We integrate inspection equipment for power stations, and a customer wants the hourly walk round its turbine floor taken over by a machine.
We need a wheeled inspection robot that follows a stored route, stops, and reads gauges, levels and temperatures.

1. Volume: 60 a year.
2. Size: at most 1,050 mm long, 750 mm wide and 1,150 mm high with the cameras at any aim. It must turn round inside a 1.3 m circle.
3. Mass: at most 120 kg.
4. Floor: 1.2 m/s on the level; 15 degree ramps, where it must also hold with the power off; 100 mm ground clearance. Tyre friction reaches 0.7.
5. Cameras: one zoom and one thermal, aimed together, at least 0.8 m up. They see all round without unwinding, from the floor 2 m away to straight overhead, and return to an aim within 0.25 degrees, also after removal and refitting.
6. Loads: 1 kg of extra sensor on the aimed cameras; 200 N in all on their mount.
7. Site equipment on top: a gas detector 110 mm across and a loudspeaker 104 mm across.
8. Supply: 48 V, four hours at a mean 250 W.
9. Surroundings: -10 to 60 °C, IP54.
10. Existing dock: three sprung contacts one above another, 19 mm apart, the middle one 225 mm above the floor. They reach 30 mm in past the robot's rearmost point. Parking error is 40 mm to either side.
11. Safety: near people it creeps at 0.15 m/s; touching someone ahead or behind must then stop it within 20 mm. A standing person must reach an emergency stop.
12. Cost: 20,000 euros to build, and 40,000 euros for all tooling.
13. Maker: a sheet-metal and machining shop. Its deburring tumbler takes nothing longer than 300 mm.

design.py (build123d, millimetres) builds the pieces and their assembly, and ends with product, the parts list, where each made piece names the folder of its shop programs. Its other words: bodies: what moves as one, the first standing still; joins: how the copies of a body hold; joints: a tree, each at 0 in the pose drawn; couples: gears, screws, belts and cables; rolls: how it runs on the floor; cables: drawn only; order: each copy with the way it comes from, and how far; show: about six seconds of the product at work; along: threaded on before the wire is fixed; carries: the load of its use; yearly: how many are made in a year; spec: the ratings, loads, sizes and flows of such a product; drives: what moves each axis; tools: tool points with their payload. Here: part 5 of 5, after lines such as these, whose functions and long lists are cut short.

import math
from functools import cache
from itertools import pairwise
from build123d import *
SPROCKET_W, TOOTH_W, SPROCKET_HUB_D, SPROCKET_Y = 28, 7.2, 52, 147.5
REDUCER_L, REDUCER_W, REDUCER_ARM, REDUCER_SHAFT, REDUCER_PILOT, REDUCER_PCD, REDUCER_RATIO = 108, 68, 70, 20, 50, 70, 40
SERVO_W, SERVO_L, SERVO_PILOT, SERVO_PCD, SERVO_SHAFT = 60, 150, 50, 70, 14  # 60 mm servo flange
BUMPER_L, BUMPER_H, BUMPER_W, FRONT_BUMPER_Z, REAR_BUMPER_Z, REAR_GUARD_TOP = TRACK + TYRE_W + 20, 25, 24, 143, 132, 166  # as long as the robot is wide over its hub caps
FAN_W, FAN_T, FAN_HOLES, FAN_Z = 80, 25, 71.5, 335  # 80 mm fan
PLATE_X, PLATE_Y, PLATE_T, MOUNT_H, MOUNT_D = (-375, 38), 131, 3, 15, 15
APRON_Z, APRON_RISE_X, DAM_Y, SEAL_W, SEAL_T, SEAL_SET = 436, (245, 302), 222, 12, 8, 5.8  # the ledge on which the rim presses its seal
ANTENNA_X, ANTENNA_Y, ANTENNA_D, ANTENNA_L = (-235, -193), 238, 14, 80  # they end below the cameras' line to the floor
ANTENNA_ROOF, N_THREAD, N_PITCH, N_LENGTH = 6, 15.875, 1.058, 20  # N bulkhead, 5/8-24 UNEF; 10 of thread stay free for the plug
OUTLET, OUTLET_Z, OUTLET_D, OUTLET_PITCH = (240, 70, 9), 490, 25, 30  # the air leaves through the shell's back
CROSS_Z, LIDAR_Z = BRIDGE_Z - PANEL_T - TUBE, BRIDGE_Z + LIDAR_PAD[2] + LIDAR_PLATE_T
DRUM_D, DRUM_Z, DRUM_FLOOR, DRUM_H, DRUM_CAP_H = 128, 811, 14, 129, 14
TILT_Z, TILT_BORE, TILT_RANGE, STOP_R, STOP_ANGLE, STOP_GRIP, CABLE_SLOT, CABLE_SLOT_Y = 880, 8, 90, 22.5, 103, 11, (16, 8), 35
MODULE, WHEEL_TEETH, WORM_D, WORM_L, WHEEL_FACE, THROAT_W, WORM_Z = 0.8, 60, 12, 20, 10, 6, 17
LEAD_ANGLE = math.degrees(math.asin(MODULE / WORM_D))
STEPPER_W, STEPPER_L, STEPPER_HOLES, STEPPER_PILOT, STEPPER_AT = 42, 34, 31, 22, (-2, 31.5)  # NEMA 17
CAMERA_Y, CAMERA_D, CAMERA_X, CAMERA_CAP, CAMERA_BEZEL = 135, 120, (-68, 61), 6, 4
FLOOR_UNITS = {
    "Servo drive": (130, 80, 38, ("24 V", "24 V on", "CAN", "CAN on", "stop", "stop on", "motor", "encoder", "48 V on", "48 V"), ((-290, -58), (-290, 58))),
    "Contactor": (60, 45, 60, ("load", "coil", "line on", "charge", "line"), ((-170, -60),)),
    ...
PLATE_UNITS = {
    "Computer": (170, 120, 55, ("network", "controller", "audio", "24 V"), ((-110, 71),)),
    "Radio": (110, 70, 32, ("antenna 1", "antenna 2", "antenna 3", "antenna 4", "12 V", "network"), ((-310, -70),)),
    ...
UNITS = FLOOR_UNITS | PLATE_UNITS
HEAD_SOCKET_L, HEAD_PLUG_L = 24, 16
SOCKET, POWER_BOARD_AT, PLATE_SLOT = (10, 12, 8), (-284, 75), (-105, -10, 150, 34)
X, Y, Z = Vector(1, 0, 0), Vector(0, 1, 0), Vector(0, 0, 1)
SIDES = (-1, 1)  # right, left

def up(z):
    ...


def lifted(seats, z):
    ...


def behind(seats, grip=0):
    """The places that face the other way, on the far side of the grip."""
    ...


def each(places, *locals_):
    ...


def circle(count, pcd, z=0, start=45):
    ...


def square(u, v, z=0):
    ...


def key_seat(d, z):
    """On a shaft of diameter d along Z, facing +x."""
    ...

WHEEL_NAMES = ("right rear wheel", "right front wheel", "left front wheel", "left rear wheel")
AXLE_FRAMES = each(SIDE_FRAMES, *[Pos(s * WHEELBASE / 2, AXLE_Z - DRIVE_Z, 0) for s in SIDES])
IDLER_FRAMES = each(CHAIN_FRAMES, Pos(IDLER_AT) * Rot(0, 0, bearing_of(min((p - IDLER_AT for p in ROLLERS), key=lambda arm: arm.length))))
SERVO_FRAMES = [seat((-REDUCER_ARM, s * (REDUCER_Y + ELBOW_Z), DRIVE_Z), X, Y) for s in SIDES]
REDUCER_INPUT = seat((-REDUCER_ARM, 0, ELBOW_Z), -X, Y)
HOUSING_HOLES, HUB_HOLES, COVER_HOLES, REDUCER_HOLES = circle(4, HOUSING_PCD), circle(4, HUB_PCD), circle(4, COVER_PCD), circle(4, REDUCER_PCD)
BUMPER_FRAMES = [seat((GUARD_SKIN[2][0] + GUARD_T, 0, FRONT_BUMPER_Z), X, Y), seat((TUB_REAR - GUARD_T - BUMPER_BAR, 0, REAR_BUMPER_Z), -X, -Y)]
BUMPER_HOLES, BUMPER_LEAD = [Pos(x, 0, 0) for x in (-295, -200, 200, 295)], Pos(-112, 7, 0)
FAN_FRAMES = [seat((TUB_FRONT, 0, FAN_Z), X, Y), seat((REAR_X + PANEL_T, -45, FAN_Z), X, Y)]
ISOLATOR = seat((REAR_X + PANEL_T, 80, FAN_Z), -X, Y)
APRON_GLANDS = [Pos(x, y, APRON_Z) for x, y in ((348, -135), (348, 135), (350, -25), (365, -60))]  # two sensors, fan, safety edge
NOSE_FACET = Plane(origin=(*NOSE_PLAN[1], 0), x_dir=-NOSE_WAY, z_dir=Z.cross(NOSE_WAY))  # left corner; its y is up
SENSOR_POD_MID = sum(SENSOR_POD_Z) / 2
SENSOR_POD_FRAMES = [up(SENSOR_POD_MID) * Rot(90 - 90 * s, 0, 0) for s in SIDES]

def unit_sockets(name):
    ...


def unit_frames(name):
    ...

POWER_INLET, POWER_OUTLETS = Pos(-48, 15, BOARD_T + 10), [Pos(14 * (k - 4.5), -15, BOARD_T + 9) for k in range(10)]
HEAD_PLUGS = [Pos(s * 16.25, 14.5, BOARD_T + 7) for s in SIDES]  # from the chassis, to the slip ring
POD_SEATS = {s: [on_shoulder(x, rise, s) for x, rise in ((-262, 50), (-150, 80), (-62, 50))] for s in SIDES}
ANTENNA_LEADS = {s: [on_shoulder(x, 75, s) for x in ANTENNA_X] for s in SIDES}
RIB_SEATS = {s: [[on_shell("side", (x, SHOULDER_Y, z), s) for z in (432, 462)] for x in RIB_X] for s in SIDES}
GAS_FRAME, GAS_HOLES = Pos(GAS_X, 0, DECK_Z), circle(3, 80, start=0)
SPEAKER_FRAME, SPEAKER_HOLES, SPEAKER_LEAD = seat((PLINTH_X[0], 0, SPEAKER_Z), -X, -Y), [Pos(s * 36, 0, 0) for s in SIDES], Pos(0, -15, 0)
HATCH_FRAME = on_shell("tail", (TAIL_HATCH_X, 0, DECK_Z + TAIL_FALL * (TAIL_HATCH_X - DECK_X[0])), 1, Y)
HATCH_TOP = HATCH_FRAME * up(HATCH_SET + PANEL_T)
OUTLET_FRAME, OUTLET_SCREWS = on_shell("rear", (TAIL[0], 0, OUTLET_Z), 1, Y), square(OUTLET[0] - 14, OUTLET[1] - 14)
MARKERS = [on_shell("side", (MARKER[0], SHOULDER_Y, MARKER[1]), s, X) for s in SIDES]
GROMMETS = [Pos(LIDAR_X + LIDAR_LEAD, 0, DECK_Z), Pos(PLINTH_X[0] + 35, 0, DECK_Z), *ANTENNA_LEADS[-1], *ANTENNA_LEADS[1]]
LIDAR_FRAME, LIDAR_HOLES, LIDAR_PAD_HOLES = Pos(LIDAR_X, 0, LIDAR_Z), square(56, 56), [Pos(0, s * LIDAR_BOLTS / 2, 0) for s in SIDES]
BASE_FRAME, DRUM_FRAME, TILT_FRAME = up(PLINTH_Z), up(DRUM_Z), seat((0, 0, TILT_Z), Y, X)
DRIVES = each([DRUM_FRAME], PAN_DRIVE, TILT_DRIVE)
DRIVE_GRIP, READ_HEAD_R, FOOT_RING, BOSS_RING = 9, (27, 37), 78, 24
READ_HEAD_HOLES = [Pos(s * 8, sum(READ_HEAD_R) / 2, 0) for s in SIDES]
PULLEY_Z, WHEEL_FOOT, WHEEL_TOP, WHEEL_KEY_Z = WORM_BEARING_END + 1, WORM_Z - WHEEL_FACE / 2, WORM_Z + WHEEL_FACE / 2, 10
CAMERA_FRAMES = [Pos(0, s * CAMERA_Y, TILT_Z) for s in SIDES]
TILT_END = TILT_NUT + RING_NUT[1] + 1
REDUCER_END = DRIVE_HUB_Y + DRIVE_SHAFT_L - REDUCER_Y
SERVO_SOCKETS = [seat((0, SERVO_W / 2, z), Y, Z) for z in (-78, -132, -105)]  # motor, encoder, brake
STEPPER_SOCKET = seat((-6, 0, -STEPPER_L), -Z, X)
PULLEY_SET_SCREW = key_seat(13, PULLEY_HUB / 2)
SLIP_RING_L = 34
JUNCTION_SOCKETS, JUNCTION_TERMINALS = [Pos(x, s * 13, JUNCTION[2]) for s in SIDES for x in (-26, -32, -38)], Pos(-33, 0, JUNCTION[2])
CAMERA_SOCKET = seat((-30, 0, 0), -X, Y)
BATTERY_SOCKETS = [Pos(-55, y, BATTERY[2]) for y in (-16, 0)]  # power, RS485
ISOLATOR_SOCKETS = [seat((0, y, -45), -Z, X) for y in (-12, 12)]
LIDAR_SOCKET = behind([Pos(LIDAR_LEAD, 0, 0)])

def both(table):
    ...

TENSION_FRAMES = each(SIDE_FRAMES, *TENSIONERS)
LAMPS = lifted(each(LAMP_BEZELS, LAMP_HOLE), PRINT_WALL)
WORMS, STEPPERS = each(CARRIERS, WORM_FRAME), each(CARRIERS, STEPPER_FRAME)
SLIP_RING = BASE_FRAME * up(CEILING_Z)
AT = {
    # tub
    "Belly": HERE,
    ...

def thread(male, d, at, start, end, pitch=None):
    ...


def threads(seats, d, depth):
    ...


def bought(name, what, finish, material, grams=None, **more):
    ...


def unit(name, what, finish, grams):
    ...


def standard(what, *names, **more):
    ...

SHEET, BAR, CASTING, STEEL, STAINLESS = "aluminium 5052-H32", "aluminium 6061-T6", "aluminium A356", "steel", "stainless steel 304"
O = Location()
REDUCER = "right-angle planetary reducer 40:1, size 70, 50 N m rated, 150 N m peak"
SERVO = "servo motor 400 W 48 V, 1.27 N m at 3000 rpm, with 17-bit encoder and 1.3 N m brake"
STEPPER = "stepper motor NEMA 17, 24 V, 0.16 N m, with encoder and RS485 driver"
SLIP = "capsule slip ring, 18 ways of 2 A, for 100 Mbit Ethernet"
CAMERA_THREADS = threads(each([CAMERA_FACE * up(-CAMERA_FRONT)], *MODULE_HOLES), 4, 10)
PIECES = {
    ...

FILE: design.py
    **bought("Board post", "hexagon standoff M3x8, male-female", "brass", "brass", threads=[thread(True, 3, O, 0, -5), thread(False, 3, O, 8, 1.5)]),
    **bought("Rubber mount", "anti-vibration mount 15x15, M4 male-female", "black rubber", "steel and rubber", 9, threads=[thread(True, 4, O, 0, -8), thread(False, 4, O, MOUNT_H, MOUNT_H - 7)]),
    **standard("GLAND M12", "Gland"),
    **bought("Gland nut", "gland locknut M12x1.5", "nickel", "brass", threads=[thread(False, 12, O, 0, 3, 1.5)]),
    **bought("Housing circlip", "circlip DIN 472 52x2", "blackened steel", "spring steel", flexible=True),
    **bought("Drum circlip", "concentric circlip JV 32x1.2, without inward lugs", "blackened steel", "spring steel", flexible=True),
    **bought("Axle seal", "lip seal 32x47x7 NBR", "black rubber", "rubber NBR", 12),
    **bought("Head seal", "lip seal 24x32x4 NBR", "black rubber", "rubber NBR", 3),
    **bought("Shell seal", "self-adhesive EPDM foam strip 12x8, 2.7 m", "black rubber", "rubber foam", 33, flexible=True),
    **bought("Axle key", "parallel key DIN 6885 A 6x6x22", "steel", STEEL),
    **bought("Drive key", "parallel key DIN 6885 A 6x6x40", "steel", STEEL),
    **bought("Head key", "parallel key DIN 6885 A 4x4x14", "steel", STEEL),
    # bought units
    **bought("Tyre", "bond-on tyre 340x100, microcellular polyurethane", "#8d8468 rubber", "rubber", 2200),
    **bought("Chain", "roller chain 08B-1, 12.7 mm pitch, 54 links", "blackened steel", STEEL, 480),
    **bought("Axle sprocket", "sprocket 08B-1, 17 teeth, hardened, finished bore 22", "blackened steel", STEEL, threads=threads([key_seat(SPROCKET_HUB_D, SPROCKET_W / 2)], 6, 12.2)),
    **bought("Drive sprocket", "double simplex sprocket 08B-1, 17 teeth, hardened, finished bore 20, hub turned to 35 k6", "blackened steel", STEEL, threads=threads([key_seat(SPROCKET_HUB_D, SPROCKET_W / 2)], 6, 13.2)),
    **bought("Reducer case", REDUCER, "aluminium", "aluminium", 1700, threads=threads(REDUCER_HOLES, 6, 11) + threads(each([REDUCER_INPUT], *circle(4, SERVO_PCD)), 4, 12)),
    **bought("Reducer output", REDUCER, "steel", STEEL, 650, threads=threads([up(REDUCER_END)], 6, 16)),
    **bought("Reducer input", REDUCER, "steel", STEEL, 150),
    **bought("Servo stator", SERVO, "black paint", "aluminium", 1400),
    **bought("Servo rotor", SERVO, "steel", STEEL, 400),
    **bought("Stepper stator", STEPPER, "black paint", STEEL, 170, threads=threads(square(STEPPER_HOLES, STEPPER_HOLES), 3, 4.5)),
    **bought("Stepper rotor", STEPPER, "steel", STEEL, 50),
    **bought("Worm wheel", "throated worm wheel, module 0.8, 60 teeth, for a single-start worm of 12, CuSn12, finished bore 37", "bronze", "phosphor bronze"),
    **bought("Worm pulley", "timing pulley GT2, 32 teeth, bore 5", "aluminium", "aluminium", threads=threads([PULLEY_SET_SCREW], 3, 4)),
    **bought("Stepper pulley", "timing pulley GT2, 16 teeth, bore 5", "aluminium", "aluminium", threads=threads([PULLEY_SET_SCREW], 3, 4)),
    **bought("Belt", "toothed belt GT2, 6 wide, 112 long", "black rubber", "rubber", 2),
    **bought("Encoder ring", "magnet ring 44x32x3 of an absolute encoder", "dark grey plastic", "bonded ferrite", 8),
    **bought("Encoder read head", "absolute encoder read head, 17 bit, 24 V, RS485", "black plastic", "aluminium", 18, threads=threads(behind(READ_HEAD_HOLES), 4, 9)),
    **bought("Slip ring stator", SLIP, "aluminium", "aluminium", 45),
    **bought("Slip ring rotor", SLIP, "black plastic", "plastic", 5),
    **bought("Drum junction", "terminal distributor, 18 spring terminals to six keyed sockets", "green plastic", "plastic", 15),
    **bought("Head socket", "keyed panel socket M22, 17 ways, for Ethernet and 24 V", "nickel", "brass", 60, threads=[thread(True, 22, O, 0, HEAD_SOCKET_L, 1.5)]),
    **bought("Head plug", "keyed plug with coupling ring M22, 17 ways", "nickel", "brass", 45, threads=[thread(False, 22, O, 0, -7, 1.5)]),
    **bought("Thermal camera", "thermal camera module 384x288, 24 V 3 W", "black plastic", "aluminium", 220, threads=CAMERA_THREADS),
    **bought("Zoom camera", "zoom camera module 1080p 25x, 24 V 5 W", "black plastic", "aluminium", 300, threads=CAMERA_THREADS),
    **bought("Germanium window", "germanium window 58x5, hard carbon coated", "#2b2733 plastic", "glass", 70),
    **bought("Glass window", "toughened glass window 58x5", "clear", "glass", 33),
    **bought("Battery", "lithium iron phosphate battery 48 V 30 Ah of 70 C cells, with handle, protection, thermistors, warming mat and RS485", "#27508f paint", STEEL, 13000),
    **unit("Servo drive", "servo drive 48 V, 15 A rated, 35 A peak, with quick-stop input, two-channel safe torque off and CAN", "black paint", 400),
    **unit("Contactor", "contactor 48 V 100 A, 24 V coil with suppressor, mirror contact and precharge", "black plastic", 380),
    **unit("Brake chopper", "shunt regulator 60 V with 5 ohm braking resistor", "aluminium", 200),
    **unit("Brake module", "brake supply 24 V 1 A, with buffer battery for release by hand", "black plastic", 260),
    **unit("Charge switch", "charge relay 48 V 30 A with 20 A fuse, closed by the dock's pilot", "black plastic", 120),
    **unit("Main fuse", "fuse 50 A 58 V in holder", "red plastic", 80),
    **unit("Converter 24 V", "converter 48 V to 24 V, 240 W, fused", "aluminium", 330),
    **unit("Converter 12 V", "converter 48 V to 12 V, 100 W, fused", "aluminium", 220),
    **unit("Computer", "fanless industrial computer 24 V 45 W, for air to 70 C", "dark grey paint", 1200),
    **unit("Radio", "5G and Wi-Fi router 12 V 8 W, four antenna sockets", "dark grey paint", 260),
    **unit("Ethernet switch", "Ethernet switch 24 V 3 W", "blue paint", 170),
    **unit("Motion controller", "motion controller 24 V 5 W with CAN, RS485, sensor inputs and lamp and fan outputs", "grey paint", 220),
    **unit("Safety relay", "configurable two-channel safety relay 24 V, with instant and delayed outputs and contactor feedback", "yellow plastic", 280),
    **unit("Shell socket", "passive distributor with 14 keyed sockets", "green plastic", 110),
    **unit("Inertial unit", "inertial unit 5 V, CAN", "orange paint", 50),
    **bought("Fan", "filter fan 80x80x25, 24 V 2 W, IP54", "black plastic", "plastic", 90),
    **bought("Outlet filter", "louvred outlet filter 240x70, IP54", "black plastic", "plastic", 70, threads=threads(behind(OUTLET_SCREWS), 4, OUTLET[2] - 1)),
    **bought("Safety edge", f"pressure-sensitive safety edge 25x24 on its aluminium rail, {BUMPER_L} long", "#55534c rubber", "aluminium and rubber", 320, threads=threads(behind(BUMPER_HOLES), 5, 11)),
    **bought("Release switch", "key switch, 22 mm, two positions, IP65", "black plastic", "plastic", 40, threads=[thread(True, 22, O, 0, -30, 1.5)]),
    **bought("Isolator", "battery isolator switch 48 V 63 A", "red plastic", "plastic", 130, threads=[thread(True, 22, O, 0, 12, 1.5)]),
    **bought("Stop button", "emergency stop button, 22 mm, latching, two break contacts", "red plastic", "plastic", 60, threads=[thread(True, 22, O, 0, -16, 1.5)]),
    **bought("Ultrasonic sensor", "ultrasonic sensor M18, 24 V", "black plastic", "plastic", 25, threads=[thread(True, 18, O, 0, -22, 1)]),
    **bought("Headlamp", "LED headlamp 24 V 3 W", "white plastic", "aluminium", 45, threads=[thread(True, 22, O, 0, -25, 1.5)]),
    **bought("Marker lamp", "LED marker lamp M10, 24 V 0.3 W", "white plastic", "plastic", 6, threads=[thread(True, 10, O, 0, -12, 1)]),
    **bought("Antenna", f"stub antenna {ANTENNA_L} mm for 5G and Wi-Fi, with N bulkhead", "white plastic", "plastic", 40, threads=[thread(True, N_THREAD, O, 0, -N_LENGTH, N_PITCH)]),
    **bought("Lidar", "16-line lidar 12 V 10 W", "#15171f paint", "aluminium", 830, threads=threads(behind(LIDAR_HOLES), 4, 8)),
    **bought("Gas detector", "gas, smoke and humidity detector 24 V 2 W", "#17181a paint", "aluminium", 480, threads=threads(behind(GAS_HOLES), 4, 9)),
    **bought("Loudspeaker", "weatherproof loudspeaker with microphone, 24 V 10 W", "#2a2c30 plastic", "plastic", 300, threads=threads(behind(SPEAKER_HOLES), 4, 9)),
}


def copies(name, *numbers):
    return [f"{name}-{k}" for k in numbers or range(1, len(AT[name]) + 1)]


def share(name, k, of):
    """The copies of a piece that belong to the k-th of several like assemblies."""
    count = len(AT[name]) // of
    return copies(name, *range(k * count + 1, (k + 1) * count + 1))


def place(copy):
    name, _, number = copy.rpartition("-")
    return AT[name][int(number) - 1]


def axis(at):
    return Plane(at).z_dir


def one(*names):
    return [f"{name}-1" for name in names]


def all_of(*names):
    return [copy for name in names for copy in copies(name)]


# ---------------------------------------------------------------- bodies and joints
SIDE_NAMES, HEAD_AXES = ("right", "left"), ("pan", "tilt")
# The idlers are set along their slots, and the clutches can slip; these have no joints here
BODIES = {"frame": ["Belly-1"]}
JOINTS, COUPLES = [], []


def hinge(name, on, at, way, members, **more):
    BODIES[name] = members
    JOINTS.append({"name": name, "type": "hinge", "on": on, "moves": name, "at": list(at), "axis": list(way), **more})


for k, name in enumerate(WHEEL_NAMES):
    turning = ("Wheel bearing inner", "Axle", "Axle sprocket", "Hub", "Hub washer", "Hub locknut", "Rim", "Tyre", "Wheel screw", "Hub cap", "Hub cap screw")
    hinge(name, "frame", AT["Tyre"][k].position, Y, [c for piece in turning for c in share(piece, k, 4)] + copies("Axle key", 2 * k + 1, 2 * k + 2) + copies("Sprocket set screw", k + 1))
for k, side in enumerate(SIDE_NAMES):
    n, (rear, front) = k + 1, ((1, 2), (4, 3))[k]
    hinge(f"{side} drive shaft", "frame", AT["Drive sprocket"][k].position, Y,
          [f"{name}-{n}" for name in ("Reducer output", "Drive sprocket", "Drive key", "Drive bearing inner", "End washer", "End screw")] + [f"Sprocket set screw-{4 + n}"])
    hinge(f"{side} motor", "frame", SERVO_FRAMES[k].position, X, [f"Servo rotor-{n}", f"Reducer input-{n}"])
    COUPLES += [
        {"follows": f"{side} drive shaft", "drive": f"{side} rear wheel", "between": [f"Drive sprocket-{n}", f"Axle sprocket-{rear}"], "belt": f"Chain-{rear}"},
        {"follows": f"{side} front wheel", "drive": f"{side} drive shaft", "between": [f"Axle sprocket-{front}", f"Drive sprocket-{n}"], "belt": f"Chain-{front}"},
        {"follows": f"{side} motor", "drive": f"{side} drive shaft", "ratio": REDUCER_RATIO * SIDES[k], "between": [f"Reducer input-{n}", f"Reducer output-{n}"], "unit": True},
    ]
for k, name in enumerate(WHEEL_NAMES):
    n, idler = k + 1, name.replace("wheel", "idler")
    hinge(idler, "frame", IDLER_FRAMES[k].position, Y, [f"Idler sprocket-{n}"])
    COUPLES.append({"follows": idler, "drive": f"{SIDE_NAMES[k // 2]} drive shaft", "between": [f"Idler sprocket-{n}", f"Drive sprocket-{k // 2 + 1}"], "belt": f"Chain-{n}", "crossed": True})
hinge("pan", "frame", DRUM_FRAME.position, Z,
      all_of("Drum", "Head bearing outer", "Bearing spacer", "Drum circlip", "Head seal", "Encoder read head", "Worm carrier", "Drive screw", "Worm bearing outer", "Belt",
             "Drive screw seal", "Stepper stator", "Stepper screw", "Drum cap", "Drum O-ring", "Slip ring rotor", "Stop post", "Carrier dowel",
             "Drive tube", "Driver post", "Tube driver", "Drum junction", "Junction screw") + copies("Cap screw", 1, 2, 3, 4))

hinge("tilt", "pan", TILT_FRAME.position, -Y,
      all_of("Tilt shaft", "Seal sleeve", "Clutch set screw", "Camera housing left", "Camera housing right", "Boss O-ring", "Thermal camera", "Zoom camera", "Camera screw", "Camera screw seal",
             "Window gasket", "Germanium window", "Glass window", "Camera bezel", "Camera bezel screw", "Camera cap", "Camera O-ring", "Hood", "Hood screw") + copies("Head bearing inner", 3, 4) + copies("Head key", 2, 3, 4)
      + copies("Ring nut", 2, 3) + copies("Cap screw", *range(5, 13)) + ["Clutch hub-2", "Tolerance ring-2", "Worm wheel-2", "Encoder ring-2", "Stop pin-1"], range=[-TILT_RANGE, TILT_RANGE])
for k, name in enumerate(HEAD_AXES):
    n = k + 1
    hinge(f"{name} worm", "pan", WORMS[k].position, axis(WORMS[k]), [f"Worm-{n}", f"Worm pulley-{n}", f"Pulley set screw-{n}"] + share("Worm bearing inner", k, 2) + share("Worm clip", k, 2))
    hinge(f"{name} motor", "pan", STEPPERS[k].position, axis(STEPPERS[k]), [f"Stepper rotor-{n}", f"Stepper pulley-{n}", f"Pulley set screw-{n + 2}"])
    COUPLES += [
        {"follows": f"{name} worm", "drive": name, "ratio": WHEEL_TEETH, "between": [f"Worm-{n}", f"Worm wheel-{n}"]},
        {"follows": f"{name} motor", "drive": f"{name} worm", "between": [f"Stepper pulley-{n}", f"Worm pulley-{n}"], "belt": f"Belt-{n}"},
    ]


# ---------------------------------------------------------------- joins
def joined(how, firsts, seconds):
    """Joins the first copies, in equal shares, to the second."""
    return [[a, seconds[k * len(seconds) // len(firsts)], how] for k, a in enumerate(firsts)]


# Ring nuts and screws in metal go in with medium thread lock, which also seals those that pass the floor; none comes near the ABS.
# Bearing housings, drive covers, charging block, strips, gas detector and button post are bedded on sealant. Neither is drawn or listed
JOINS = [
    # TIG welds of the tub and of the upper frame
    *joined("weld", all_of("Side wall", "Inner wall"), one("Belly")), *joined("weld", all_of("Side wall", "Inner wall", "Belly"), one("Tub lid")),
    ["Nose dam-1", "Tub lid-1", "weld"], ["Nose apron-1", "Nose dam-1", "weld"], *joined("weld", copies("Jack block"), one("Belly")),
    *joined("weld", copies("Frame post"), copies("Frame foot")), *joined("weld", copies("Frame post", 1, 3, 2, 4), copies("Frame rail")),
    *[[cross, rail, "weld"] for cross in copies("Frame cross") for rail in copies("Frame rail")],
    *joined("weld", all_of("Frame cross", "Deck pan", "Pedestal flange"), one("Pedestal tube")), *joined("weld", copies("Frame cross"), one("Deck pan")),
    *joined("weld", copies("Bridge lug"), copies("Frame rail")), ["Lidar pad-1", "Lidar bridge-1", "weld"],
    # clinched nuts and standoffs; the rivet nuts are upset behind the rail's wall, and drawn as plain sleeves
    *[j for name in ("Housing nut", "Drive cover nut", "Port nut", "Flap nut") for j in joined("press", copies(name), copies("Side wall"))],
    *joined("press", all_of("Guard nut", "Floor nut"), one("Belly")), *joined("press", all_of("Lid nut", "Frame nut"), one("Tub lid")),
    *joined("press", copies("Rivet nut"), copies("Frame rail")), *joined("press", copies("Board standoff"), one("Electronics plate")),
    *joined("crimp", copies("Hatch nut"), one("Shell")), *joined("press", copies("Locating dowel"), one("Pedestal flange", "Lidar pad")),
    # running gear
    *joined("press", copies("Drive bearing inner"), copies("Drive sprocket")),
    *joined("press", copies("Wheel bearing inner"), copies("Axle")), *joined("press", copies("Axle seal"), copies("Bearing housing")),
    *joined("snap", copies("Housing circlip"), copies("Bearing housing")), *joined("glue", copies("Tyre"), copies("Rim")),
    *joined("glue", copies("Battery pad"), one("Battery tray", "Battery tray") + copies("Battery clamp")),
    # shell: trim and lenses are on foam tape
    *joined("glue", all_of("Trim", "Tail lens"), one("Shell")), ["Shell seal-1", "Tub lid-1", "glue"], ["Shell seal-1", "Nose apron-1", "glue"],
    ["Rear gasket-1", "Rear cover-1", "glue"], ["Hatch gasket-1", "Tail hatch-1", "glue"],
    ["Deck gasket-1", "Deck pan-1", "glue"], ["Lidar gasket-1", "Lidar bridge-1", "glue"], *joined("snap", copies("Grommet"), one("Shell")), ["Edge strip-1", "Electronics plate-1", "snap"],
    # head
    *joined("press", all_of("Head bearing outer", "Head seal", "Stop post", "Carrier dowel"), one("Drum")), ["Drum circlip-1", "Drum-1", "snap"], ["Drive tube-1", "Slip ring rotor-1", "glue"],
    *joined("glue", copies("Head bearing inner", 3, 4), one("Tilt shaft")),  # medium retaining compound: a second press fit would take the thin bearings' play
    *joined("press", copies("Tolerance ring"), copies("Clutch hub")), *joined("press", copies("Tolerance ring"), copies("Worm wheel")),
    ["Stop pin-1", "Clutch hub-2", "press"], *joined("glue", copies("Encoder ring"), copies("Clutch hub")),
    *joined("press", copies("Worm bearing outer"), copies("Worm carrier")), *joined("snap", copies("Worm clip"), copies("Worm")),
]


# ---------------------------------------------------------------- order of assembly
def put(names, way=None, travel=300, **more):
    names = [names] if isinstance(names, str) else names
    return {"put": names, **({"from": list(way), "travel": travel} if way is not None else {}), **more}


def along(names, *moves):
    return put(names, path=[list(move) for move in moves])


def fit(names, travel=60, sign=1):
    """Steps that bring copies in along their own z, one step for each direction."""
    ways = {}
    for copy in names:
        ways.setdefault(tuple(round(v, 4) for v in axis(place(copy)) * sign), []).append(copy)
    return [put(together, way, travel) for way, together in ways.items()]


def group(name, first, *steps):
    return {"group": name, "steps": [put(first), *[s for step in steps for s in (step if isinstance(step, list) else [step])]]}


def cartridge(k):
    """An axle in its bearings, with hub and sprocket."""
    n, out = k + 1, axis(AXLE_FRAMES[k])
    bearing = [[f"Wheel bearing inner-{m}", f"Wheel bearing outer-{m}"] for m in (2 * k + 1, 2 * k + 2)]
    return group(f"axle {n}", f"Axle-{n}", put(bearing[0], -out, 80), put(bearing[1], out, 80), fit(copies("Axle key", 2 * k + 1, 2 * k + 2)), put(f"Bearing housing-{n}", out, 160),
                 put(f"Housing circlip-{n}", -out, 60), put(f"Axle seal-{n}", out, 60), put(f"Hub-{n}", out, 60), put(f"Hub washer-{n}", out, 40), put(f"Hub locknut-{n}", out, 40),
                 put(f"Axle sprocket-{n}", -out, 40), fit([f"Sprocket set screw-{n}"]))


def wheel_drive(k):
    n, out = k + 1, Y * SIDES[k]
    return [group(f"drive {n}", [f"Reducer case-{n}", f"Reducer output-{n}", f"Reducer input-{n}"], put([f"Servo stator-{n}", f"Servo rotor-{n}"], -X, 60), fit(share("Servo screw", k, 2), 180), fit([f"Drive key-{n}"])),
            group(f"sprocket {n}", f"Drive sprocket-{n}", put([f"Drive bearing inner-{n}", f"Drive bearing outer-{n}"], out, 30)),
            along(f"@drive {n}", -out * (REDUCER_END + 1), Z * 300), *fit(share("Reducer screw with thread lock", k, 2), 100), put(f"@sprocket {n}", out, 100),
            *fit([f"End washer-{n}"]), *fit([f"End screw-{n}"]), *fit([f"Sprocket set screw-{4 + n}"], 150)]


def wheel(k):
    n, out = k + 1, axis(AXLE_FRAMES[k])
    return [group(f"wheel {n}", f"Rim-{n}", put(f"Tyre-{n}", -out, 120)), put(f"@wheel {n}", out, 150), *fit(share("Wheel screw", k, 4)), put(f"Hub cap-{n}", out, 40), *fit([f"Hub cap screw-{n}"])]


def worm_drive(k):
    n, way = k + 1, axis(WORMS[k])
    bearing = [[f"Worm bearing inner-{m}", f"Worm bearing outer-{m}"] for m in (2 * k + 1, 2 * k + 2)]
    return group(f"worm drive {n}", f"Worm carrier-{n}", put(bearing[1], -way, 30), put(f"Worm-{n}", way, 80), put(bearing[0], way, 40), put(share("Worm clip", k, 2), -Plane(WORMS[k]).x_dir, 30),
                 put([f"Stepper stator-{n}", f"Stepper rotor-{n}"], -way, 70), fit(share("Stepper screw", k, 2)), put([f"Worm pulley-{n}", f"Stepper pulley-{n}"], way, 30),
                 fit(copies("Pulley set screw", n, n + 2), 30), put(f"Belt-{n}", in_place="wound"))  # the endless belt goes on with its pulleys


def clutch(k):
    n, way = k + 1, axis(DRIVES[k])
    return group(f"clutch {n}", f"Clutch hub-{n}", *[put(f"{name}-{n}", way, 30) for name in ("Tolerance ring", "Worm wheel", "Encoder ring")], fit(copies("Stop pin")[:k], 30))


def tensioner(k):
    n, out = k + 1, axis(TENSION_FRAMES[k])
    way = axis(IDLER_FRAMES[k])
    return [group(f"idler {n}", f"Tension sleeve-{n}", put([f"Idler race-{n}", f"Idler sprocket-{n}"], way, 40), put(f"Tension spacer-{n}", way, 20)), put(f"@idler {n}", Z),
            along(f"Tension plate-{n}", -out * 35, Z * 300), put(f"Tension plate-{n + 4}", out, 20),
            along(f"Tension bolt-{n}", -out * 100, Z * 300), put(f"Tension nut-{n}", out, 30)]


def camera(k):
    n, out = k + 1, Y * SIDES[k]
    module, pane = one("Thermal camera", "Zoom camera")[k], one("Germanium window", "Glass window")[k]
    return [put(f"Seal sleeve-{n}", out, 60), *fit([f"Head key-{3 + k}"], 100), group(f"housing {n}", f"Camera housing {SIDE_NAMES[k]}-1", put(f"Boss O-ring-{n}", -out, 20)),
            put(f"@housing {n}", out, 60), along(f"Ring nut-{n + 1}", out * 10, -X * 120),
            put(module, -X, 150),
            *fit(share("Camera screw seal", k, 2)), *fit(share("Camera screw", k, 2)), put(f"Window gasket-{n}", X, 30), put(pane, X, 30), put(f"Camera bezel-{n}", X, 30), *fit(share("Camera bezel screw", k, 2)),
            group(f"camera cap {n}", f"Camera cap-{n}", put(f"Camera O-ring-{n}", X, 20)), put(f"@camera cap {n}", -X, 40), *fit(copies("Cap screw", *range(5 + 4 * k, 9 + 4 * k)), 15),
            put(f"Hood-{n}", Z, 60), *fit(share("Hood screw", k, 2))]


def shell_side(s):
    k, side = (s + 1) // 2, SIDE_NAMES[(s + 1) // 2]
    shoulder, flank, first = axis(POD_SEATS[s][0]), axis(RIB_SEATS[s][0][0]), 11 * k + 1
    return [group(f"pod {side}", f"Pod {side}-1", fit(share("Antenna", k, 2), 30), fit(share("Antenna nut", k, 2), 150)), put(f"@pod {side}", shoulder, 150), put(f"Fin {side}-1", shoulder, 150),
            put([f"Tail cap {side}-1", f"Panel rib-{k + 1}", f"Front cap {side}-1"], flank, 60), *fit(copies("Fairing screw", *range(first, first + 11))),
            put(f"Side panel {side}-1", Y * s, 80), *fit(share("Side panel screw", k, 2)), put(f"Trim-{k + 1}", shoulder, 40), put(f"Tail lens-{k + 1}", flank, 80), *fit([f"Lamp bezel-{k + 1}"]), *fit([f"Bezel screw-{k + 1}", f"Bezel nut-{k + 1}"])]


WORM_SLANT = Z + axis(WORMS[0]) * math.tan(math.radians(LEAD_ANGLE))  # the pan worm comes down along the wheel's teeth, round their edge and into the throat
ORDER = [
    # the tub
    group("belly", "Belly-1", fit(all_of("Guard nut", "Floor nut"))),
    *[group(f"side wall {k + 1}", f"Side wall-{k + 1}", fit([c for name in ("Housing nut", "Drive cover nut", "Port nut", "Flap nut") for c in share(name, k, 2)])) for k in (0, 1)],
    group("lid", "Tub lid-1", fit(all_of("Lid nut", "Frame nut"))),
    put("@belly"), put(all_of("Inner wall", "Jack block"), Z), put("@side wall 1", -Y, 60), put("@side wall 2", Y, 60), put("@lid", Z, 60), put("Nose dam-1", Z, 60), put("Nose apron-1", Z, 60),
    along("Gland-1", X * 40, -Y * 30, Z * 300), *fit(copies("Gland")[1:] + copies("Gland nut")),
    # power units, axles, drives and chains
    *[step for k in range(4) for step in tensioner(k)],
    along("Brake chopper-1", Y * 30, Z * 300), put(all_of(*[name for name in FLOOR_UNITS if name != "Brake chopper"]), Z), *fit(copies("Floor unit screw")),
    *[step for k in range(4) for step in (cartridge(k), put(f"@axle {k + 1}", axis(AXLE_FRAMES[k]), 100))], *fit(copies("Housing screw"), 130),
    *wheel_drive(0), *wheel_drive(1),
    *[put(chain, in_place="wound") for chain in copies("Chain")],  # led round its sprockets with the idler down, and closed by a connecting link at its hand hole
    *fit(copies("Jack screw"), 80), *fit(copies("Drive cover")), *fit(copies("Drive cover screw"), 100),
    *fit(copies("Port gasket"), 100), *fit(copies("Port cover"), 100), *fit(copies("Port screw"), 100),
    put(copies("Chain gasket"), Z, 30), put(copies("Chain cover"), Z, 30), *fit(copies("Chain cover screw")),
    # front and rear
    put("Fan-1", X, 60), *fit(share("Fan screw", 0, 2)), *fit(share("Fan nut", 0, 2)),
    group("front guard", "Front guard-1", put("Safety edge-1", X, 40), fit(copies("Safety edge screw"))), put("@front guard", X, 60),
    group("rear guard", "Rear guard-1", put("Bumper bar-1", -X, 40), put("Safety edge-2", -X, 40), fit(copies("Bumper bar screw"))), put("@rear guard", -X, 60), *fit(copies("Guard screw"), 180),
    *[group(f"sensor pod {n}", f"Sensor pod-{n}", fit([f"Ultrasonic sensor-{n}"]), fit([f"Sensor nut-{n}"], 25)) for n in (1, 2)],
    group("nose", "Nose panel-1", *[put(f"@sensor pod {k + 1}", axis(at * NOSE_FACET.location), 60) for k, at in enumerate(SENSOR_POD_FRAMES)], fit(copies("Sensor pod screw"))), put("@nose", X, 200),
    group("rear cover", "Rear cover-1", put("Rear gasket-1", X, 60), put(["Fan-2", "Isolator-1"], X, 60), fit(share("Fan screw", 1, 2) + ["Panel nut-4"]), fit(share("Fan nut", 1, 2)),
          fit(copies("Ultrasonic sensor", 5, 6) + copies("Release switch")), fit(copies("Sensor nut", 5, 6) + ["Panel nut-5"]),
          put("Charging block-1", -X, 40), fit(copies("Charging block screw")), *[fit(copies(name)) for name in ("Charging strip", "Strip screw", "Strip spacer", "Strip washer", "Strip nut")]),
    put("@rear cover", -X, 100), *fit(copies("Flap screw")),
    # battery, upper frame and electronics
    put("Battery tray-1", Z), put(copies("Battery pad", 1, 2), Z), put("Battery-1", Z),
    *[step for n in (1, 2) for step in (group(f"clamp {n}", f"Battery clamp-{n}", put(f"Battery pad-{n + 2}", -Z, 30)), put(f"@clamp {n}", Z))], *fit(copies("Clamp screw"), 300),
    group("upper frame", "Pedestal tube-1", put("Deck pan-1", Z, 100), put("Pedestal flange-1", Z, 30), put("Frame cross-1", -X, 60), put("Frame cross-2", X, 60), put("Frame rail-1", -Y, 60), put("Frame rail-2", Y, 60),
          put(copies("Bridge lug"), Z, 60), put(copies("Frame post"), -Z, 60), put(copies("Frame foot"), -Z, 30), fit(copies("Rivet nut") + copies("Locating dowel", 1, 2), 30),
          put("Head socket-1", -Z, 300), put("Panel nut-6", Z, 30)),
    put("@upper frame", Z, 60), *fit(copies("Frame screw"), 250), *fit(copies("Rubber mount"), 30), put("Deck gasket-1", Z, 120),
    group("bridge", "Lidar bridge-1", put("Lidar pad-1", Z, 30), fit(copies("Locating dowel", 3, 4), 30)), put("@bridge", Z, 60), put("Lidar gasket-1", Z, 60), *fit(copies("Bridge screw")),
    group("electronics", "Electronics plate-1", put("Edge strip-1", Z, 20), fit(copies("Board standoff"), 30, -1), put(all_of(*PLATE_UNITS, "Distribution board"), Z, 60), fit(copies("Plate unit screw") + copies("Board screw", *range(1, 7)))),
    along("@electronics", Z * 5, -X * 500), *fit(copies("Mount screw"), 200),
    # the shell, dressed on the bench
    group("plinth", "Plinth rear-1", fit(copies("Loudspeaker")), fit(copies("Deck unit screw", 4, 5))),
    group("shell", "Shell-1", fit(copies("Grommet"), 20), *shell_side(-1), *shell_side(1), put("@plinth", Z, 100), put(["Plinth front-1", "Gas detector-1"], Z, 120), fit(copies("Fairing screw", *range(23, 31)) + copies("Deck unit screw", 1, 2, 3)),
          fit(copies("Nose bezel")), fit(all_of("Headlamp", "Marker lamp", "Outlet filter") + copies("Ultrasonic sensor", 3, 4)), fit(copies("Hatch nut"), 30, -1),
          fit(copies("Panel nut", 1, 2) + all_of("Marker nut", "Outlet screw") + copies("Sensor nut", 3, 4))),
    put("Shell seal-1", in_place="wound"),  # stuck on from the roll
    put("@shell", Z), *fit(copies("Shell washer"), 100), *fit(copies("Shell screw"), 100),
    # the shell's leads are plugged in through the hatch
    group("hatch", "Tail hatch-1", fit(copies("Hatch gasket"), 20, -1), group("button post", "Button post-1", fit(copies("Stop button")), fit(["Panel nut-3"], 120)),
          put("@button post", axis(HATCH_FRAME), 60), fit(copies("Button post screw"))), put("@hatch", axis(HATCH_FRAME), 120), *fit(copies("Hatch screw"), 120),
    group("lidar", "Lidar plate-1", put("Lidar-1", Z, 30), fit(copies("Lidar screw"))), put("@lidar", Z, 100), *fit(copies("Lidar plate screw"), 120),
    # the head, built on the bench
    worm_drive(0), worm_drive(1),
    clutch(0), clutch(1), group("spindle", "Pan spindle-1", put("Spindle O-ring-1", -Z, 20)),
    group("drum", "Drum-1", put(["Head bearing inner-2", "Head bearing outer-2"], -Z, 60), put(["Bearing spacer-1", "Inner spacer-1"], -Z, 60), put(["Head bearing inner-1", "Head bearing outer-1"], -Z, 60),
          put("Drum circlip-1", -Z, 30), put("Head seal-1", -Z, 30), put("@spindle", -Z, 100), along("Head key-1", Y * 10, Z * 150), put("@clutch 1", Z, 150), put("Ring nut-1", Z, 150),
          put("Encoder read head-1", Z, 150), along("@worm drive 1", X * MODULE, WORM_SLANT * 4, WORM_SLANT * 7 - X * MODULE, Z * 150), fit(copies("Carrier dowel", 1, 2), 60, -1),
          fit(copies("Drive screw seal", 1, 2, 3, 4, 9, 10)), put(copies("Driver post"), Z, 150), fit(copies("Drive screw", 1, 2, 3, 4, 9, 10)),
          put(copies("Stop post"), -Y, 40), along("@clutch 2", Y * 2.3, Z * 150), along("Encoder read head-2", -X * 16, Y * 30, Z * 150), fit(copies("Drive screw seal", 5, 6, 7, 8)), fit(copies("Drive screw", 7, 8)),
          put("Tube driver-1", Z, 150), put("Drum junction-1", Z, 150), fit(copies("Junction screw"), 150),
          group("tilt shaft", "Tilt shaft-1", fit(["Head key-2"])), put("@tilt shaft", -Y, 200), fit(["Clutch set screw-1"], 100),
          *[put([f"Head bearing inner-{n}", f"Head bearing outer-{n}"], Y * s, 80) for n, s in ((3, -1), (4, 1))], fit(copies("Head seal", 2, 3)),
          put("@worm drive 2", Z, 100), fit(copies("Carrier dowel", 3, 4), 60, -1), fit(copies("Drive screw", 5, 6)), *camera(0), *camera(1)),
    group("slip ring", ["Slip ring stator-1", "Slip ring rotor-1"], put("Drive tube-1", Z, 20)),
    group("barrel cover", "Barrel cover-1", put("Barrel O-ring-1", X, 20), fit(copies("Board post")), fit(copies("Head controller")), fit(copies("Board screw", *range(7, 11)))),
    group("head", "Head base-1", put("@drum", Z, 60), put("@slip ring", -Z, 200), fit(copies("Spindle screw"), 120), put("@barrel cover", -X, 60), fit(copies("Barrel screw")),
          # the drum is closed last, once the slip ring's leads are in the junction
          group("drum cap", "Drum cap-1", put("Drum O-ring-1", -Z, 20)), put("@drum cap", Z, 40), fit(copies("Cap screw", 1, 2, 3, 4), 15), put("Foot O-ring-1", -Z, 20)),
    put("Head plug-1", Z, 30), put("@head", Z, 60), *fit(copies("Head bolt"), 80),
    # wheels
    *[step for k in range(4) for step in wheel(k)],
]


# ---------------------------------------------------------------- cables
KEEP, END = None, "end"  # in a corner: as the point before, as the cable's end
POWER, LOW_VOLTS, SIGNAL, NETWORK, STOP_LINE, COAX = "orange rubber", "red rubber", "grey rubber", "blue rubber", "yellow rubber", "black rubber"


def cable(d, finish, start, end, *corners, bodies=("frame", "frame"), over=0):
    """From one seat to another round corners of 3.3 d radius; from corner number `over` on, it lies on the second body."""
    points = [start.position]
    for c in corners:
        points.append(c.position if isinstance(c, Location) else Vector(*(last if v is KEEP else goal if v is END else v for v, last, goal in zip(c, points[-1], end.position))))
    points.append(end.position)
    ways = [(b - a).normalized() for a, b in pairwise(points)]
    backs = [0, *(3.3 * d * math.tan(math.radians(u.get_angle(v)) / 2) for u, v in pairwise(ways)), 0]
    through = []
    for k, (way, (a, b)) in enumerate(zip(ways, pairwise(points))):
        share = min(1, (b - a).length / max(backs[k] + backs[k + 1], 1e-6))
        ends = [(k, a + way * backs[k] * share), (k + 1, b - way * backs[k + 1] * share)]
        through += [[bodies[n >= over], [round(v, 2) for v in p], [round(v, 3) for v in way]] for n, p in ends[: 1 + ((ends[1][1] - ends[0][1]).length > 0.5)]]
    return {"d": d, "finish": finish, "through": through}


def arch(d, finish, start, end, z, *corners, **more):
    """Rises to z, runs through the corners, and comes down on its socket."""
    return cable(d, finish, start, end, (KEEP, KEEP, z), *corners, (END, END, KEEP), **more)


def plug(name, socket, k=0):
    return unit_frames(name)[k] * unit_sockets(name)[UNITS[name][3].index(socket)] * up(SOCKET[2])


def tail(name, k, length):
    """Where the lead leaves the back of a part that sits in a panel."""
    return behind([AT[name][k]], length)[0]


def controller(socket):
    return plug("Motion controller", socket)


def relay(socket):
    return plug("Safety relay", socket)


def shell_socket(socket):
    return plug("Shell socket", socket)


def riser(x, y, z):
    """Up or down through the slot of the electronics plate."""
    return (x, y, KEEP), (KEEP, KEEP, z)


BATTERY_POWER, BATTERY_DATA = lifted(each(AT["Battery"], *BATTERY_SOCKETS), SOCKET[2])
ISOLATOR_OUT, ISOLATOR_IN = lifted(each([ISOLATOR], *ISOLATOR_SOCKETS), SOCKET[2])
TO_DRIVES, TO_BRAKES, TO_GAS, TO_SPEAKER, TO_SWITCH, TO_CONTROLLER, TO_RELAY, TO_HEAD, TO_CAMERAS, TO_COMPUTER = each(AT["Distribution board"], *POWER_OUTLETS)
HEAD_IN, HEAD_OUT = each(AT["Head controller"], *HEAD_PLUGS)
PAIR = [Pos(s * 2.5, 0, 0) for s in SIDES]  # two leads side by side
LIDAR_LEADS = each(lifted(each([LIDAR_FRAME], *LIDAR_SOCKET), SOCKET[2]), *PAIR)
EDGE_LEADS = behind(each(BUMPER_FRAMES, BUMPER_LEAD))
SOCKET_LEADS, PLUG_LEADS, STATOR_LEADS = each(AT["Head socket"], *circle(5, 13, -20, 0)), each(AT["Head plug"], *circle(3, 10, HEAD_PLUG_L)), each([SLIP_RING], *circle(3, 10, -SLIP_RING_L))
JUNCTION_LEADS = lifted(each(AT["Drum junction"], *JUNCTION_SOCKETS, JUNCTION_TERMINALS), 4)
STEPPER_LEADS = lifted(each(STEPPERS, STEPPER_SOCKET), SOCKET[2])
READ_HEAD_LEADS = [DRIVES[0] * Pos(12.5, sum(READ_HEAD_R) / 2, 15), DRIVES[1] * Pos(-9, sum(READ_HEAD_R) / 2, WHEEL_TOP + 4)]
UNDER_DECK, SPEAKER_HOLE_X, LOOM_Y, LOOM_X = CROSS_Z - 4, GROMMETS[1].position.X, 225, -325  # the shell's loom lies outside the upper frame, and lifts off with the shell
IN_DRUM = {"bodies": ("pan", "pan")}

# Rails
#   48 V: battery, 30 Ah -> 50 A fuse -> isolator -> contactor -> two servo drives, 10 A each and 25 A at peak, in two 6 mm2 singles.
#         The converters take theirs ahead of the contactor, so the computer stays on at a stop. The chopper, behind the contactor, takes the 96 J of a stop.
#         Charging, 15 A: strips -> charge switch with its 20 A fuse -> isolator -> 50 A fuse -> battery. The strips are dead off the dock.
#   24 V: converter, 10 A -> distribution board -> one fuse each for drive logic, brakes, gas detector, loudspeaker, switch, motion controller, safety relay, head motors, cameras, computer.
#   12 V: converter, 8 A, fused -> radio, lidar.
# Drivers and inputs
#   Wheel motors: the servo drives, by a motor cable of 4 x 2.5 mm2; their encoders by a cable each; the drives hang on the motion controller's CAN.
#   Brakes: their fuse -> safety relay -> brake module -> a lead to each motor. The key switch opens them from the module's own battery, with the drives off, so a dead robot can be pushed.
#   Head motors: their fuse -> safety relay -> head socket -> head controller -> slip ring -> drum junction -> the two steppers with their own drivers, and the two read heads, on RS485.
#   Cameras: 24 V from their own fuse, and Ethernet from a socket each on the switch -> head socket -> slip ring -> drum junction -> one six-core lead each. They stay on at a stop.
#   Ultrasonic sensors, headlamps, marker lamps, fans, inertial unit, gas detector and battery report: the motion controller; those on the shell by way of the shell socket.
# Stop, category 1
#   Stop button and both safety edges: two channels each into the safety relay. At once it cuts the head motors and calls the drives' quick stop, a ramp of 0.2 g that keeps all wheels down on a 15 degree slope.
#   After 0.8 s it opens both torque-off channels, the brakes' 24 V and the contactor. It resets only if the contactor's mirror contact has closed, and precharges the drives first.
#   While one edge stays pressed, a reset lets the robot creep away from it. Within 1 m of what lidar or ultrasonic sensors see it creeps at 0.15 m/s, from which it stops in 9 mm of an edge's travel.
# Air: both fans blow into the tub. It rises through the lid past the electronics, and leaves by the outlet filter, about 9 K warmer.
# A run is drawn as one round cable with all its cores, taut, and without plugs, ring lugs, ties and the service loops of head plug, lidar, hatch and rear cover
CABLES = [
    # 48 V
    arch(9, POWER, BATTERY_POWER, plug("Main fuse", "in"), 390, (62, -60, KEEP), (KEEP, KEEP, 215)),
    cable(9, POWER, plug("Main fuse", "out"), ISOLATOR_IN, (KEEP, KEEP, 252), (KEEP, 112, KEEP), (-315, KEEP, KEEP), (KEEP, END, END)),
    cable(9, POWER, ISOLATOR_OUT, plug("Contactor", "line"), (-325, KEEP, KEEP), (KEEP, -120, KEEP), (KEEP, KEEP, 228), (END, KEEP, KEEP), (END, END, KEEP)),
    arch(9, POWER, plug("Contactor", "load"), plug("Servo drive", "48 V", 1), 224),
    arch(7, POWER, plug("Servo drive", "48 V on", 1), plug("Servo drive", "48 V on"), 205),
    arch(6, POWER, plug("Servo drive", "48 V"), plug("Brake chopper", "48 V"), 200),
    arch(6, POWER, plug("Contactor", "line on"), plug("Converter 24 V", "in"), 222),
    arch(5, POWER, plug("Converter 24 V", "in on"), plug("Converter 12 V", "in"), 185),
    arch(7, POWER, plug("Charge switch", "out"), plug("Contactor", "charge"), 218),
    *[cable(4, POWER, tail("Strip screw", 2 * k, 25), plug("Charge switch", f"strip {k + 1}"), (-380, KEEP, KEEP), (-340, 12, 232 + 5 * k), (-170, KEEP, KEEP), (END, END, KEEP)) for k in range(3)],
    # wheel motors
    *[arch(d, finish, plug("Servo drive", socket, k), SERVO_FRAMES[k] * at * up(SOCKET[2]), z)
      for k in (0, 1) for d, finish, socket, at, z in zip((8, 5), (POWER, SIGNAL), ("motor", "encoder"), SERVO_SOCKETS, (378, 360))],
    *[arch(4, LOW_VOLTS, plug("Brake module", f"{side} brake"), SERVO_FRAMES[k] * SERVO_SOCKETS[2] * up(SOCKET[2]), 240, (END, SIDES[k] * 22, KEEP), (KEEP, KEEP, 356)) for k, side in enumerate(SIDE_NAMES)],
    arch(4, SIGNAL, controller("drives"), plug("Servo drive", "CAN"), 478, *riser(-151, -20, 200), (END, KEEP, KEEP)),
    arch(4, LOW_VOLTS, TO_DRIVES, plug("Servo drive", "24 V", 1), 476, (-215, 0, KEEP), *riser(-160, 0, 194), (END, KEEP, KEEP)),
    arch(4, SIGNAL, plug("Servo drive", "CAN on"), plug("Servo drive", "CAN on", 1), 200),
    arch(4, LOW_VOLTS, plug("Servo drive", "24 V on", 1), plug("Servo drive", "24 V on"), 200),
    # 24 V and 12 V
    arch(6, LOW_VOLTS, plug("Converter 24 V", "out"), AT["Distribution board"][0] * POWER_INLET, 205, *riser(-172, -2, 495)),
    arch(5, LOW_VOLTS, TO_COMPUTER, plug("Computer", "24 V"), 506),
    arch(4, LOW_VOLTS, TO_SWITCH, plug("Ethernet switch", "24 V"), 496),
    arch(4, LOW_VOLTS, TO_CONTROLLER, controller("24 V"), 486),
    arch(4, LOW_VOLTS, TO_RELAY, relay("24 V"), 508),
    arch(4, LOW_VOLTS, TO_GAS, shell_socket("gas 24 V"), 468),
    arch(4, LOW_VOLTS, TO_SPEAKER, shell_socket("speaker 24 V"), 468),
    arch(4, LOW_VOLTS, plug("Converter 12 V", "radio"), plug("Radio", "12 V"), 200, *riser(KEEP, -2, 515), (END, KEEP, KEEP)),
    arch(4, LOW_VOLTS, plug("Converter 12 V", "lidar"), LIDAR_LEADS[0], 190, *riser(-50, -2, UNDER_DECK)),
    # stop circuit
    arch(5, STOP_LINE, relay("coil"), plug("Contactor", "coil"), 518, *riser(-50, -19, 228), (-140, KEEP, 215)),
    arch(5, STOP_LINE, relay("drives"), plug("Servo drive", "stop"), 512, *riser(-60, -19, 208), (END, KEEP, KEEP)),
    arch(5, STOP_LINE, plug("Servo drive", "stop on"), plug("Servo drive", "stop on", 1), 200),
    arch(4, LOW_VOLTS, TO_BRAKES, relay("brakes in"), 522),
    arch(4, STOP_LINE, relay("brakes"), plug("Brake module", "relay"), 524, *riser(-40, -16, 220)),
    cable(4, STOP_LINE, tail("Release switch", 0, 30), plug("Brake module", "release"), (-300, KEEP, KEEP), (-230, 10, 246), (END, END, KEEP)),
    arch(4, LOW_VOLTS, TO_HEAD, relay("head in"), 530),
    cable(5, STOP_LINE, tail("Stop button", 0, 45), shell_socket("button"), HATCH_TOP * up(-60), (END, END, 470)),
    arch(5, STOP_LINE, shell_socket("relay"), relay("stop"), 536),
    cable(4, STOP_LINE, EDGE_LEADS[0], relay("front edge"), (420, KEEP, KEEP), (384, -150, KEEP), (KEEP, KEEP, 210), APRON_GLANDS[3] * up(-140), (KEEP, KEEP, 508), (END, END, KEEP)),
    cable(4, STOP_LINE, EDGE_LEADS[1], relay("rear edge"), (-366, KEEP, KEEP), (KEEP, KEEP, 184), (KEEP, -10, KEEP), (-160, KEEP, KEEP), (-68, KEEP, 260), (KEEP, KEEP, 527), (END, END, KEEP)),
    arch(4, SIGNAL, relay("controller"), controller("safety"), 514),
    # network and antennas
    arch(5, NETWORK, plug("Computer", "network"), plug("Ethernet switch", "computer"), 506),
    arch(5, NETWORK, plug("Radio", "network"), plug("Ethernet switch", "radio"), 486, (KEEP, -108, KEEP), (END, KEEP, KEEP)),
    arch(5, NETWORK, plug("Computer", "controller"), controller("computer"), 523),
    arch(5, NETWORK, plug("Ethernet switch", "lidar"), LIDAR_LEADS[1], UNDER_DECK - 6, (-120, -30, KEEP)),
    arch(4, SIGNAL, plug("Computer", "audio"), shell_socket("audio"), 514),
    *[cable(4, COAX, tail("Antenna", k, N_LENGTH), plug("Radio", f"antenna {k + 1}"), hole * up(26), hole * up(-22), (LOOM_X, KEEP, 540 + 5 * (k % 2)), (END, END, 500))
      for k, hole in enumerate(both(ANTENNA_LEADS))],
    # the shell's loom
    arch(7, SIGNAL, shell_socket("controller"), controller("shell"), 502),
    arch(5, SIGNAL, shell_socket("gas"), GAS_FRAME, UNDER_DECK - 8),
    cable(5, SIGNAL, shell_socket("speaker"), SPEAKER_FRAME * SPEAKER_LEAD, (KEEP, KEEP, UNDER_DECK), (SPEAKER_HOLE_X, END, KEEP), (KEEP, KEEP, END)),
    *[cable(3.5, SIGNAL, tail("Ultrasonic sensor", k, 22), shell_socket(f"sonar {k + 1}"), AT["Ultrasonic sensor"][k] * up(-50), (300, s * LOOM_Y, 520), (LOOM_X, KEEP, KEEP), (END, END, 480)) for k, s in zip((2, 3), SIDES)],
    *[cable(4, LOW_VOLTS, tail("Headlamp", k, 25), shell_socket(f"headlamp {k + 1}"), LAMPS[k] * up(-50), (280, s * LOOM_Y, 514), (LOOM_X - 6, KEEP, KEEP), (END, END, 480)) for k, s in enumerate(SIDES)],
    *[cable(4, LOW_VOLTS, tail("Marker lamp", k, 12), shell_socket(f"marker {k + 1}"), MARKERS[k] * up(-40), (-380, s * 130, 480), (END, END, KEEP)) for k, s in enumerate(SIDES)],
    # sensors and fans of the tub
    *[cable(3.5, SIGNAL, tail("Ultrasonic sensor", k, 22), controller(f"sonar {k + 1}"), (366, KEEP, KEEP), APRON_GLANDS[k] * up(SENSOR_POD_MID - APRON_Z), (KEEP, KEEP, 498 + 4 * k), (60, -112, KEEP), (-60, KEEP, KEEP), (END, END, KEEP))
      for k in (0, 1)],
    *[cable(3.5, SIGNAL, tail("Ultrasonic sensor", k, 22), controller(f"sonar {k + 1}"), (-365, KEEP, KEEP), (KEEP, y, KEEP), *riser(x, KEEP, 478), (END, END, KEEP)) for k, x, y in ((4, -136, -12), (5, -121, -6))],
    arch(4, LOW_VOLTS, APRON_GLANDS[2] * up(FAN_Z + FAN_W / 2 - APRON_Z), controller("fan 1"), 490, (60, -112, KEEP), (-55, KEEP, KEEP)),
    cable(4, LOW_VOLTS, FAN_FRAMES[1] * Pos(FAN_W / 2 - 2, -26, FAN_T), controller("fan 2"), (-360, KEEP, KEEP), (KEEP, -21, 388), *riser(-106, KEEP, 478), (END, END, KEEP)),
    arch(4, SIGNAL, BATTERY_DATA, controller("battery"), 385, *riser(-76, 1, 478)),
    arch(4, SIGNAL, plug("Inertial unit", "CAN"), controller("inertial"), 486, (-58, -25, KEEP)),
    # up the pedestal to the head's socket, and from its plug to the head controller and the slip ring
    *[arch(d, finish, start, end, UNDER_DECK - drop) for end, (d, finish, start, drop) in zip(SOCKET_LEADS, (
        (4, STOP_LINE, relay("head"), 12), (4, LOW_VOLTS, TO_CAMERAS, 14), (5, NETWORK, plug("Ethernet switch", "thermal camera"), 0),
        (5, NETWORK, plug("Ethernet switch", "zoom camera"), 8), (4, SIGNAL, controller("head"), 13)))],
    *[cable(d, finish, start, end) for d, finish, start, end in zip((5, 5, 4), (NETWORK, NETWORK, LOW_VOLTS), PLUG_LEADS, STATOR_LEADS)],
    cable(4, SIGNAL, HEAD_IN, AT["Head plug"][0] * Pos(13, 0, 8), (28, KEEP, KEEP), (KEEP, END, END)),
    cable(4, SIGNAL, HEAD_OUT, SLIP_RING * Pos(11, 0, -14), (28, KEEP, KEEP), (KEEP, END, END)),
    # from the slip ring's rotor through its tube to the junction, and on to the steppers and read heads
    arch(5, SIGNAL, SLIP_RING * up(8), JUNCTION_LEADS[6], DRUM_Z + 60, **IN_DRUM),
    cable(3, SIGNAL, JUNCTION_LEADS[1], STEPPER_LEADS[0], (KEEP, KEEP, 941), (44, KEEP, KEEP), (KEEP, KEEP, 905), (END, -42, END), **IN_DRUM),
    cable(3, SIGNAL, JUNCTION_LEADS[2], STEPPER_LEADS[1], (KEEP, KEEP, DRUM_Z + 55), (-40, END, DRUM_Z + 80), (KEEP, KEEP, END), **IN_DRUM),
    cable(2.5, SIGNAL, JUNCTION_LEADS[5], READ_HEAD_LEADS[0], (KEEP, KEEP, DRUM_Z + 53), (END, 30, KEEP), (KEEP, KEEP, END), **IN_DRUM),
    cable(2.5, SIGNAL, JUNCTION_LEADS[0], READ_HEAD_LEADS[1], (KEEP, KEEP, DRUM_Z + 54), (END, -10, KEEP), (KEEP, KEEP, END), **IN_DRUM),
    # to the cameras, in a free loop over the tilt shaft and along its bore
    *[cable(3, NETWORK, JUNCTION_LEADS[3 + k], CAMERA_FRAMES[k] * CAMERA_SOCKET * up(SOCKET[2]), (KEEP, KEEP, DRUM_Z + 58), (-30, CABLE_SLOT_Y + 2 * s, DRUM_Z + 85), (KEEP, KEEP, 922), (0, KEEP, KEEP),
            (KEEP, KEEP, TILT_Z), (KEEP, s * (TILT_END + 10), KEEP), (-50, KEEP, KEEP), (KEEP, END, KEEP), bodies=("pan", "tilt"), over=5) for k, s in enumerate(SIDES)],
]

product = {
    "name": "Wheeled inspection robot",
    "yearly": 60,
    "pieces": PIECES,
    "bodies": BODIES,
    "joins": JOINS,
    "joints": JOINTS,
    "couples": COUPLES,
    "rolls": {"along": [1, 0, 0], "wheels": [[name, f"Tyre-{k + 1}"] for k, name in enumerate(WHEEL_NAMES)]},
    "drives": [
        # 1.27 N m x 40 x 0.9; the drive limits the peak to spare the reducer and the chains
        *[{"joint": f"{side} rear wheel", "by": [f"Servo stator-{k + 1}", f"Servo rotor-{k + 1}"], "rated": 46, "peak": 110, "speed": 450, "brake": True} for k, side in enumerate(SIDE_NAMES)],
        # 0.16 N m falls to 0.08 at 1200 rpm; x 120 x 0.35. The worms lock themselves
        *[{"joint": name, "by": [f"Stepper stator-{k + 1}", f"Stepper rotor-{k + 1}"], "rated": 3, "peak": 6, "speed": speed} for k, (name, speed) in enumerate(zip(HEAD_AXES, (60, 30)))],
    ],
    "tools": [{"on": "Camera housing left-1", "at": [CAMERA_X[1], CAMERA_Y, TILT_Z], "payload_kg": 1}],
    "carries": [{"on": ["Pedestal flange-1"], "newtons": 200}],
    "cables": CABLES,
    "order": ORDER,
    "show": [
        {"move": {"roll": 500}, "seconds": 1.5},
        {"move": {"pan": -90, "tilt": 35}, "seconds": 1.5},
        {"move": {"pan": 60, "tilt": -55}, "seconds": 2},
        {"move": {"pan": 0, "tilt": 0, "roll": 0}, "seconds": 1.5},
    ],
    "spec": {"grams": 107000, "size": [921, 650, 955], "volts": 48, "watts": 250, "run_hours": 4, "ip": 54, "celsius": [-10, 60]},
}
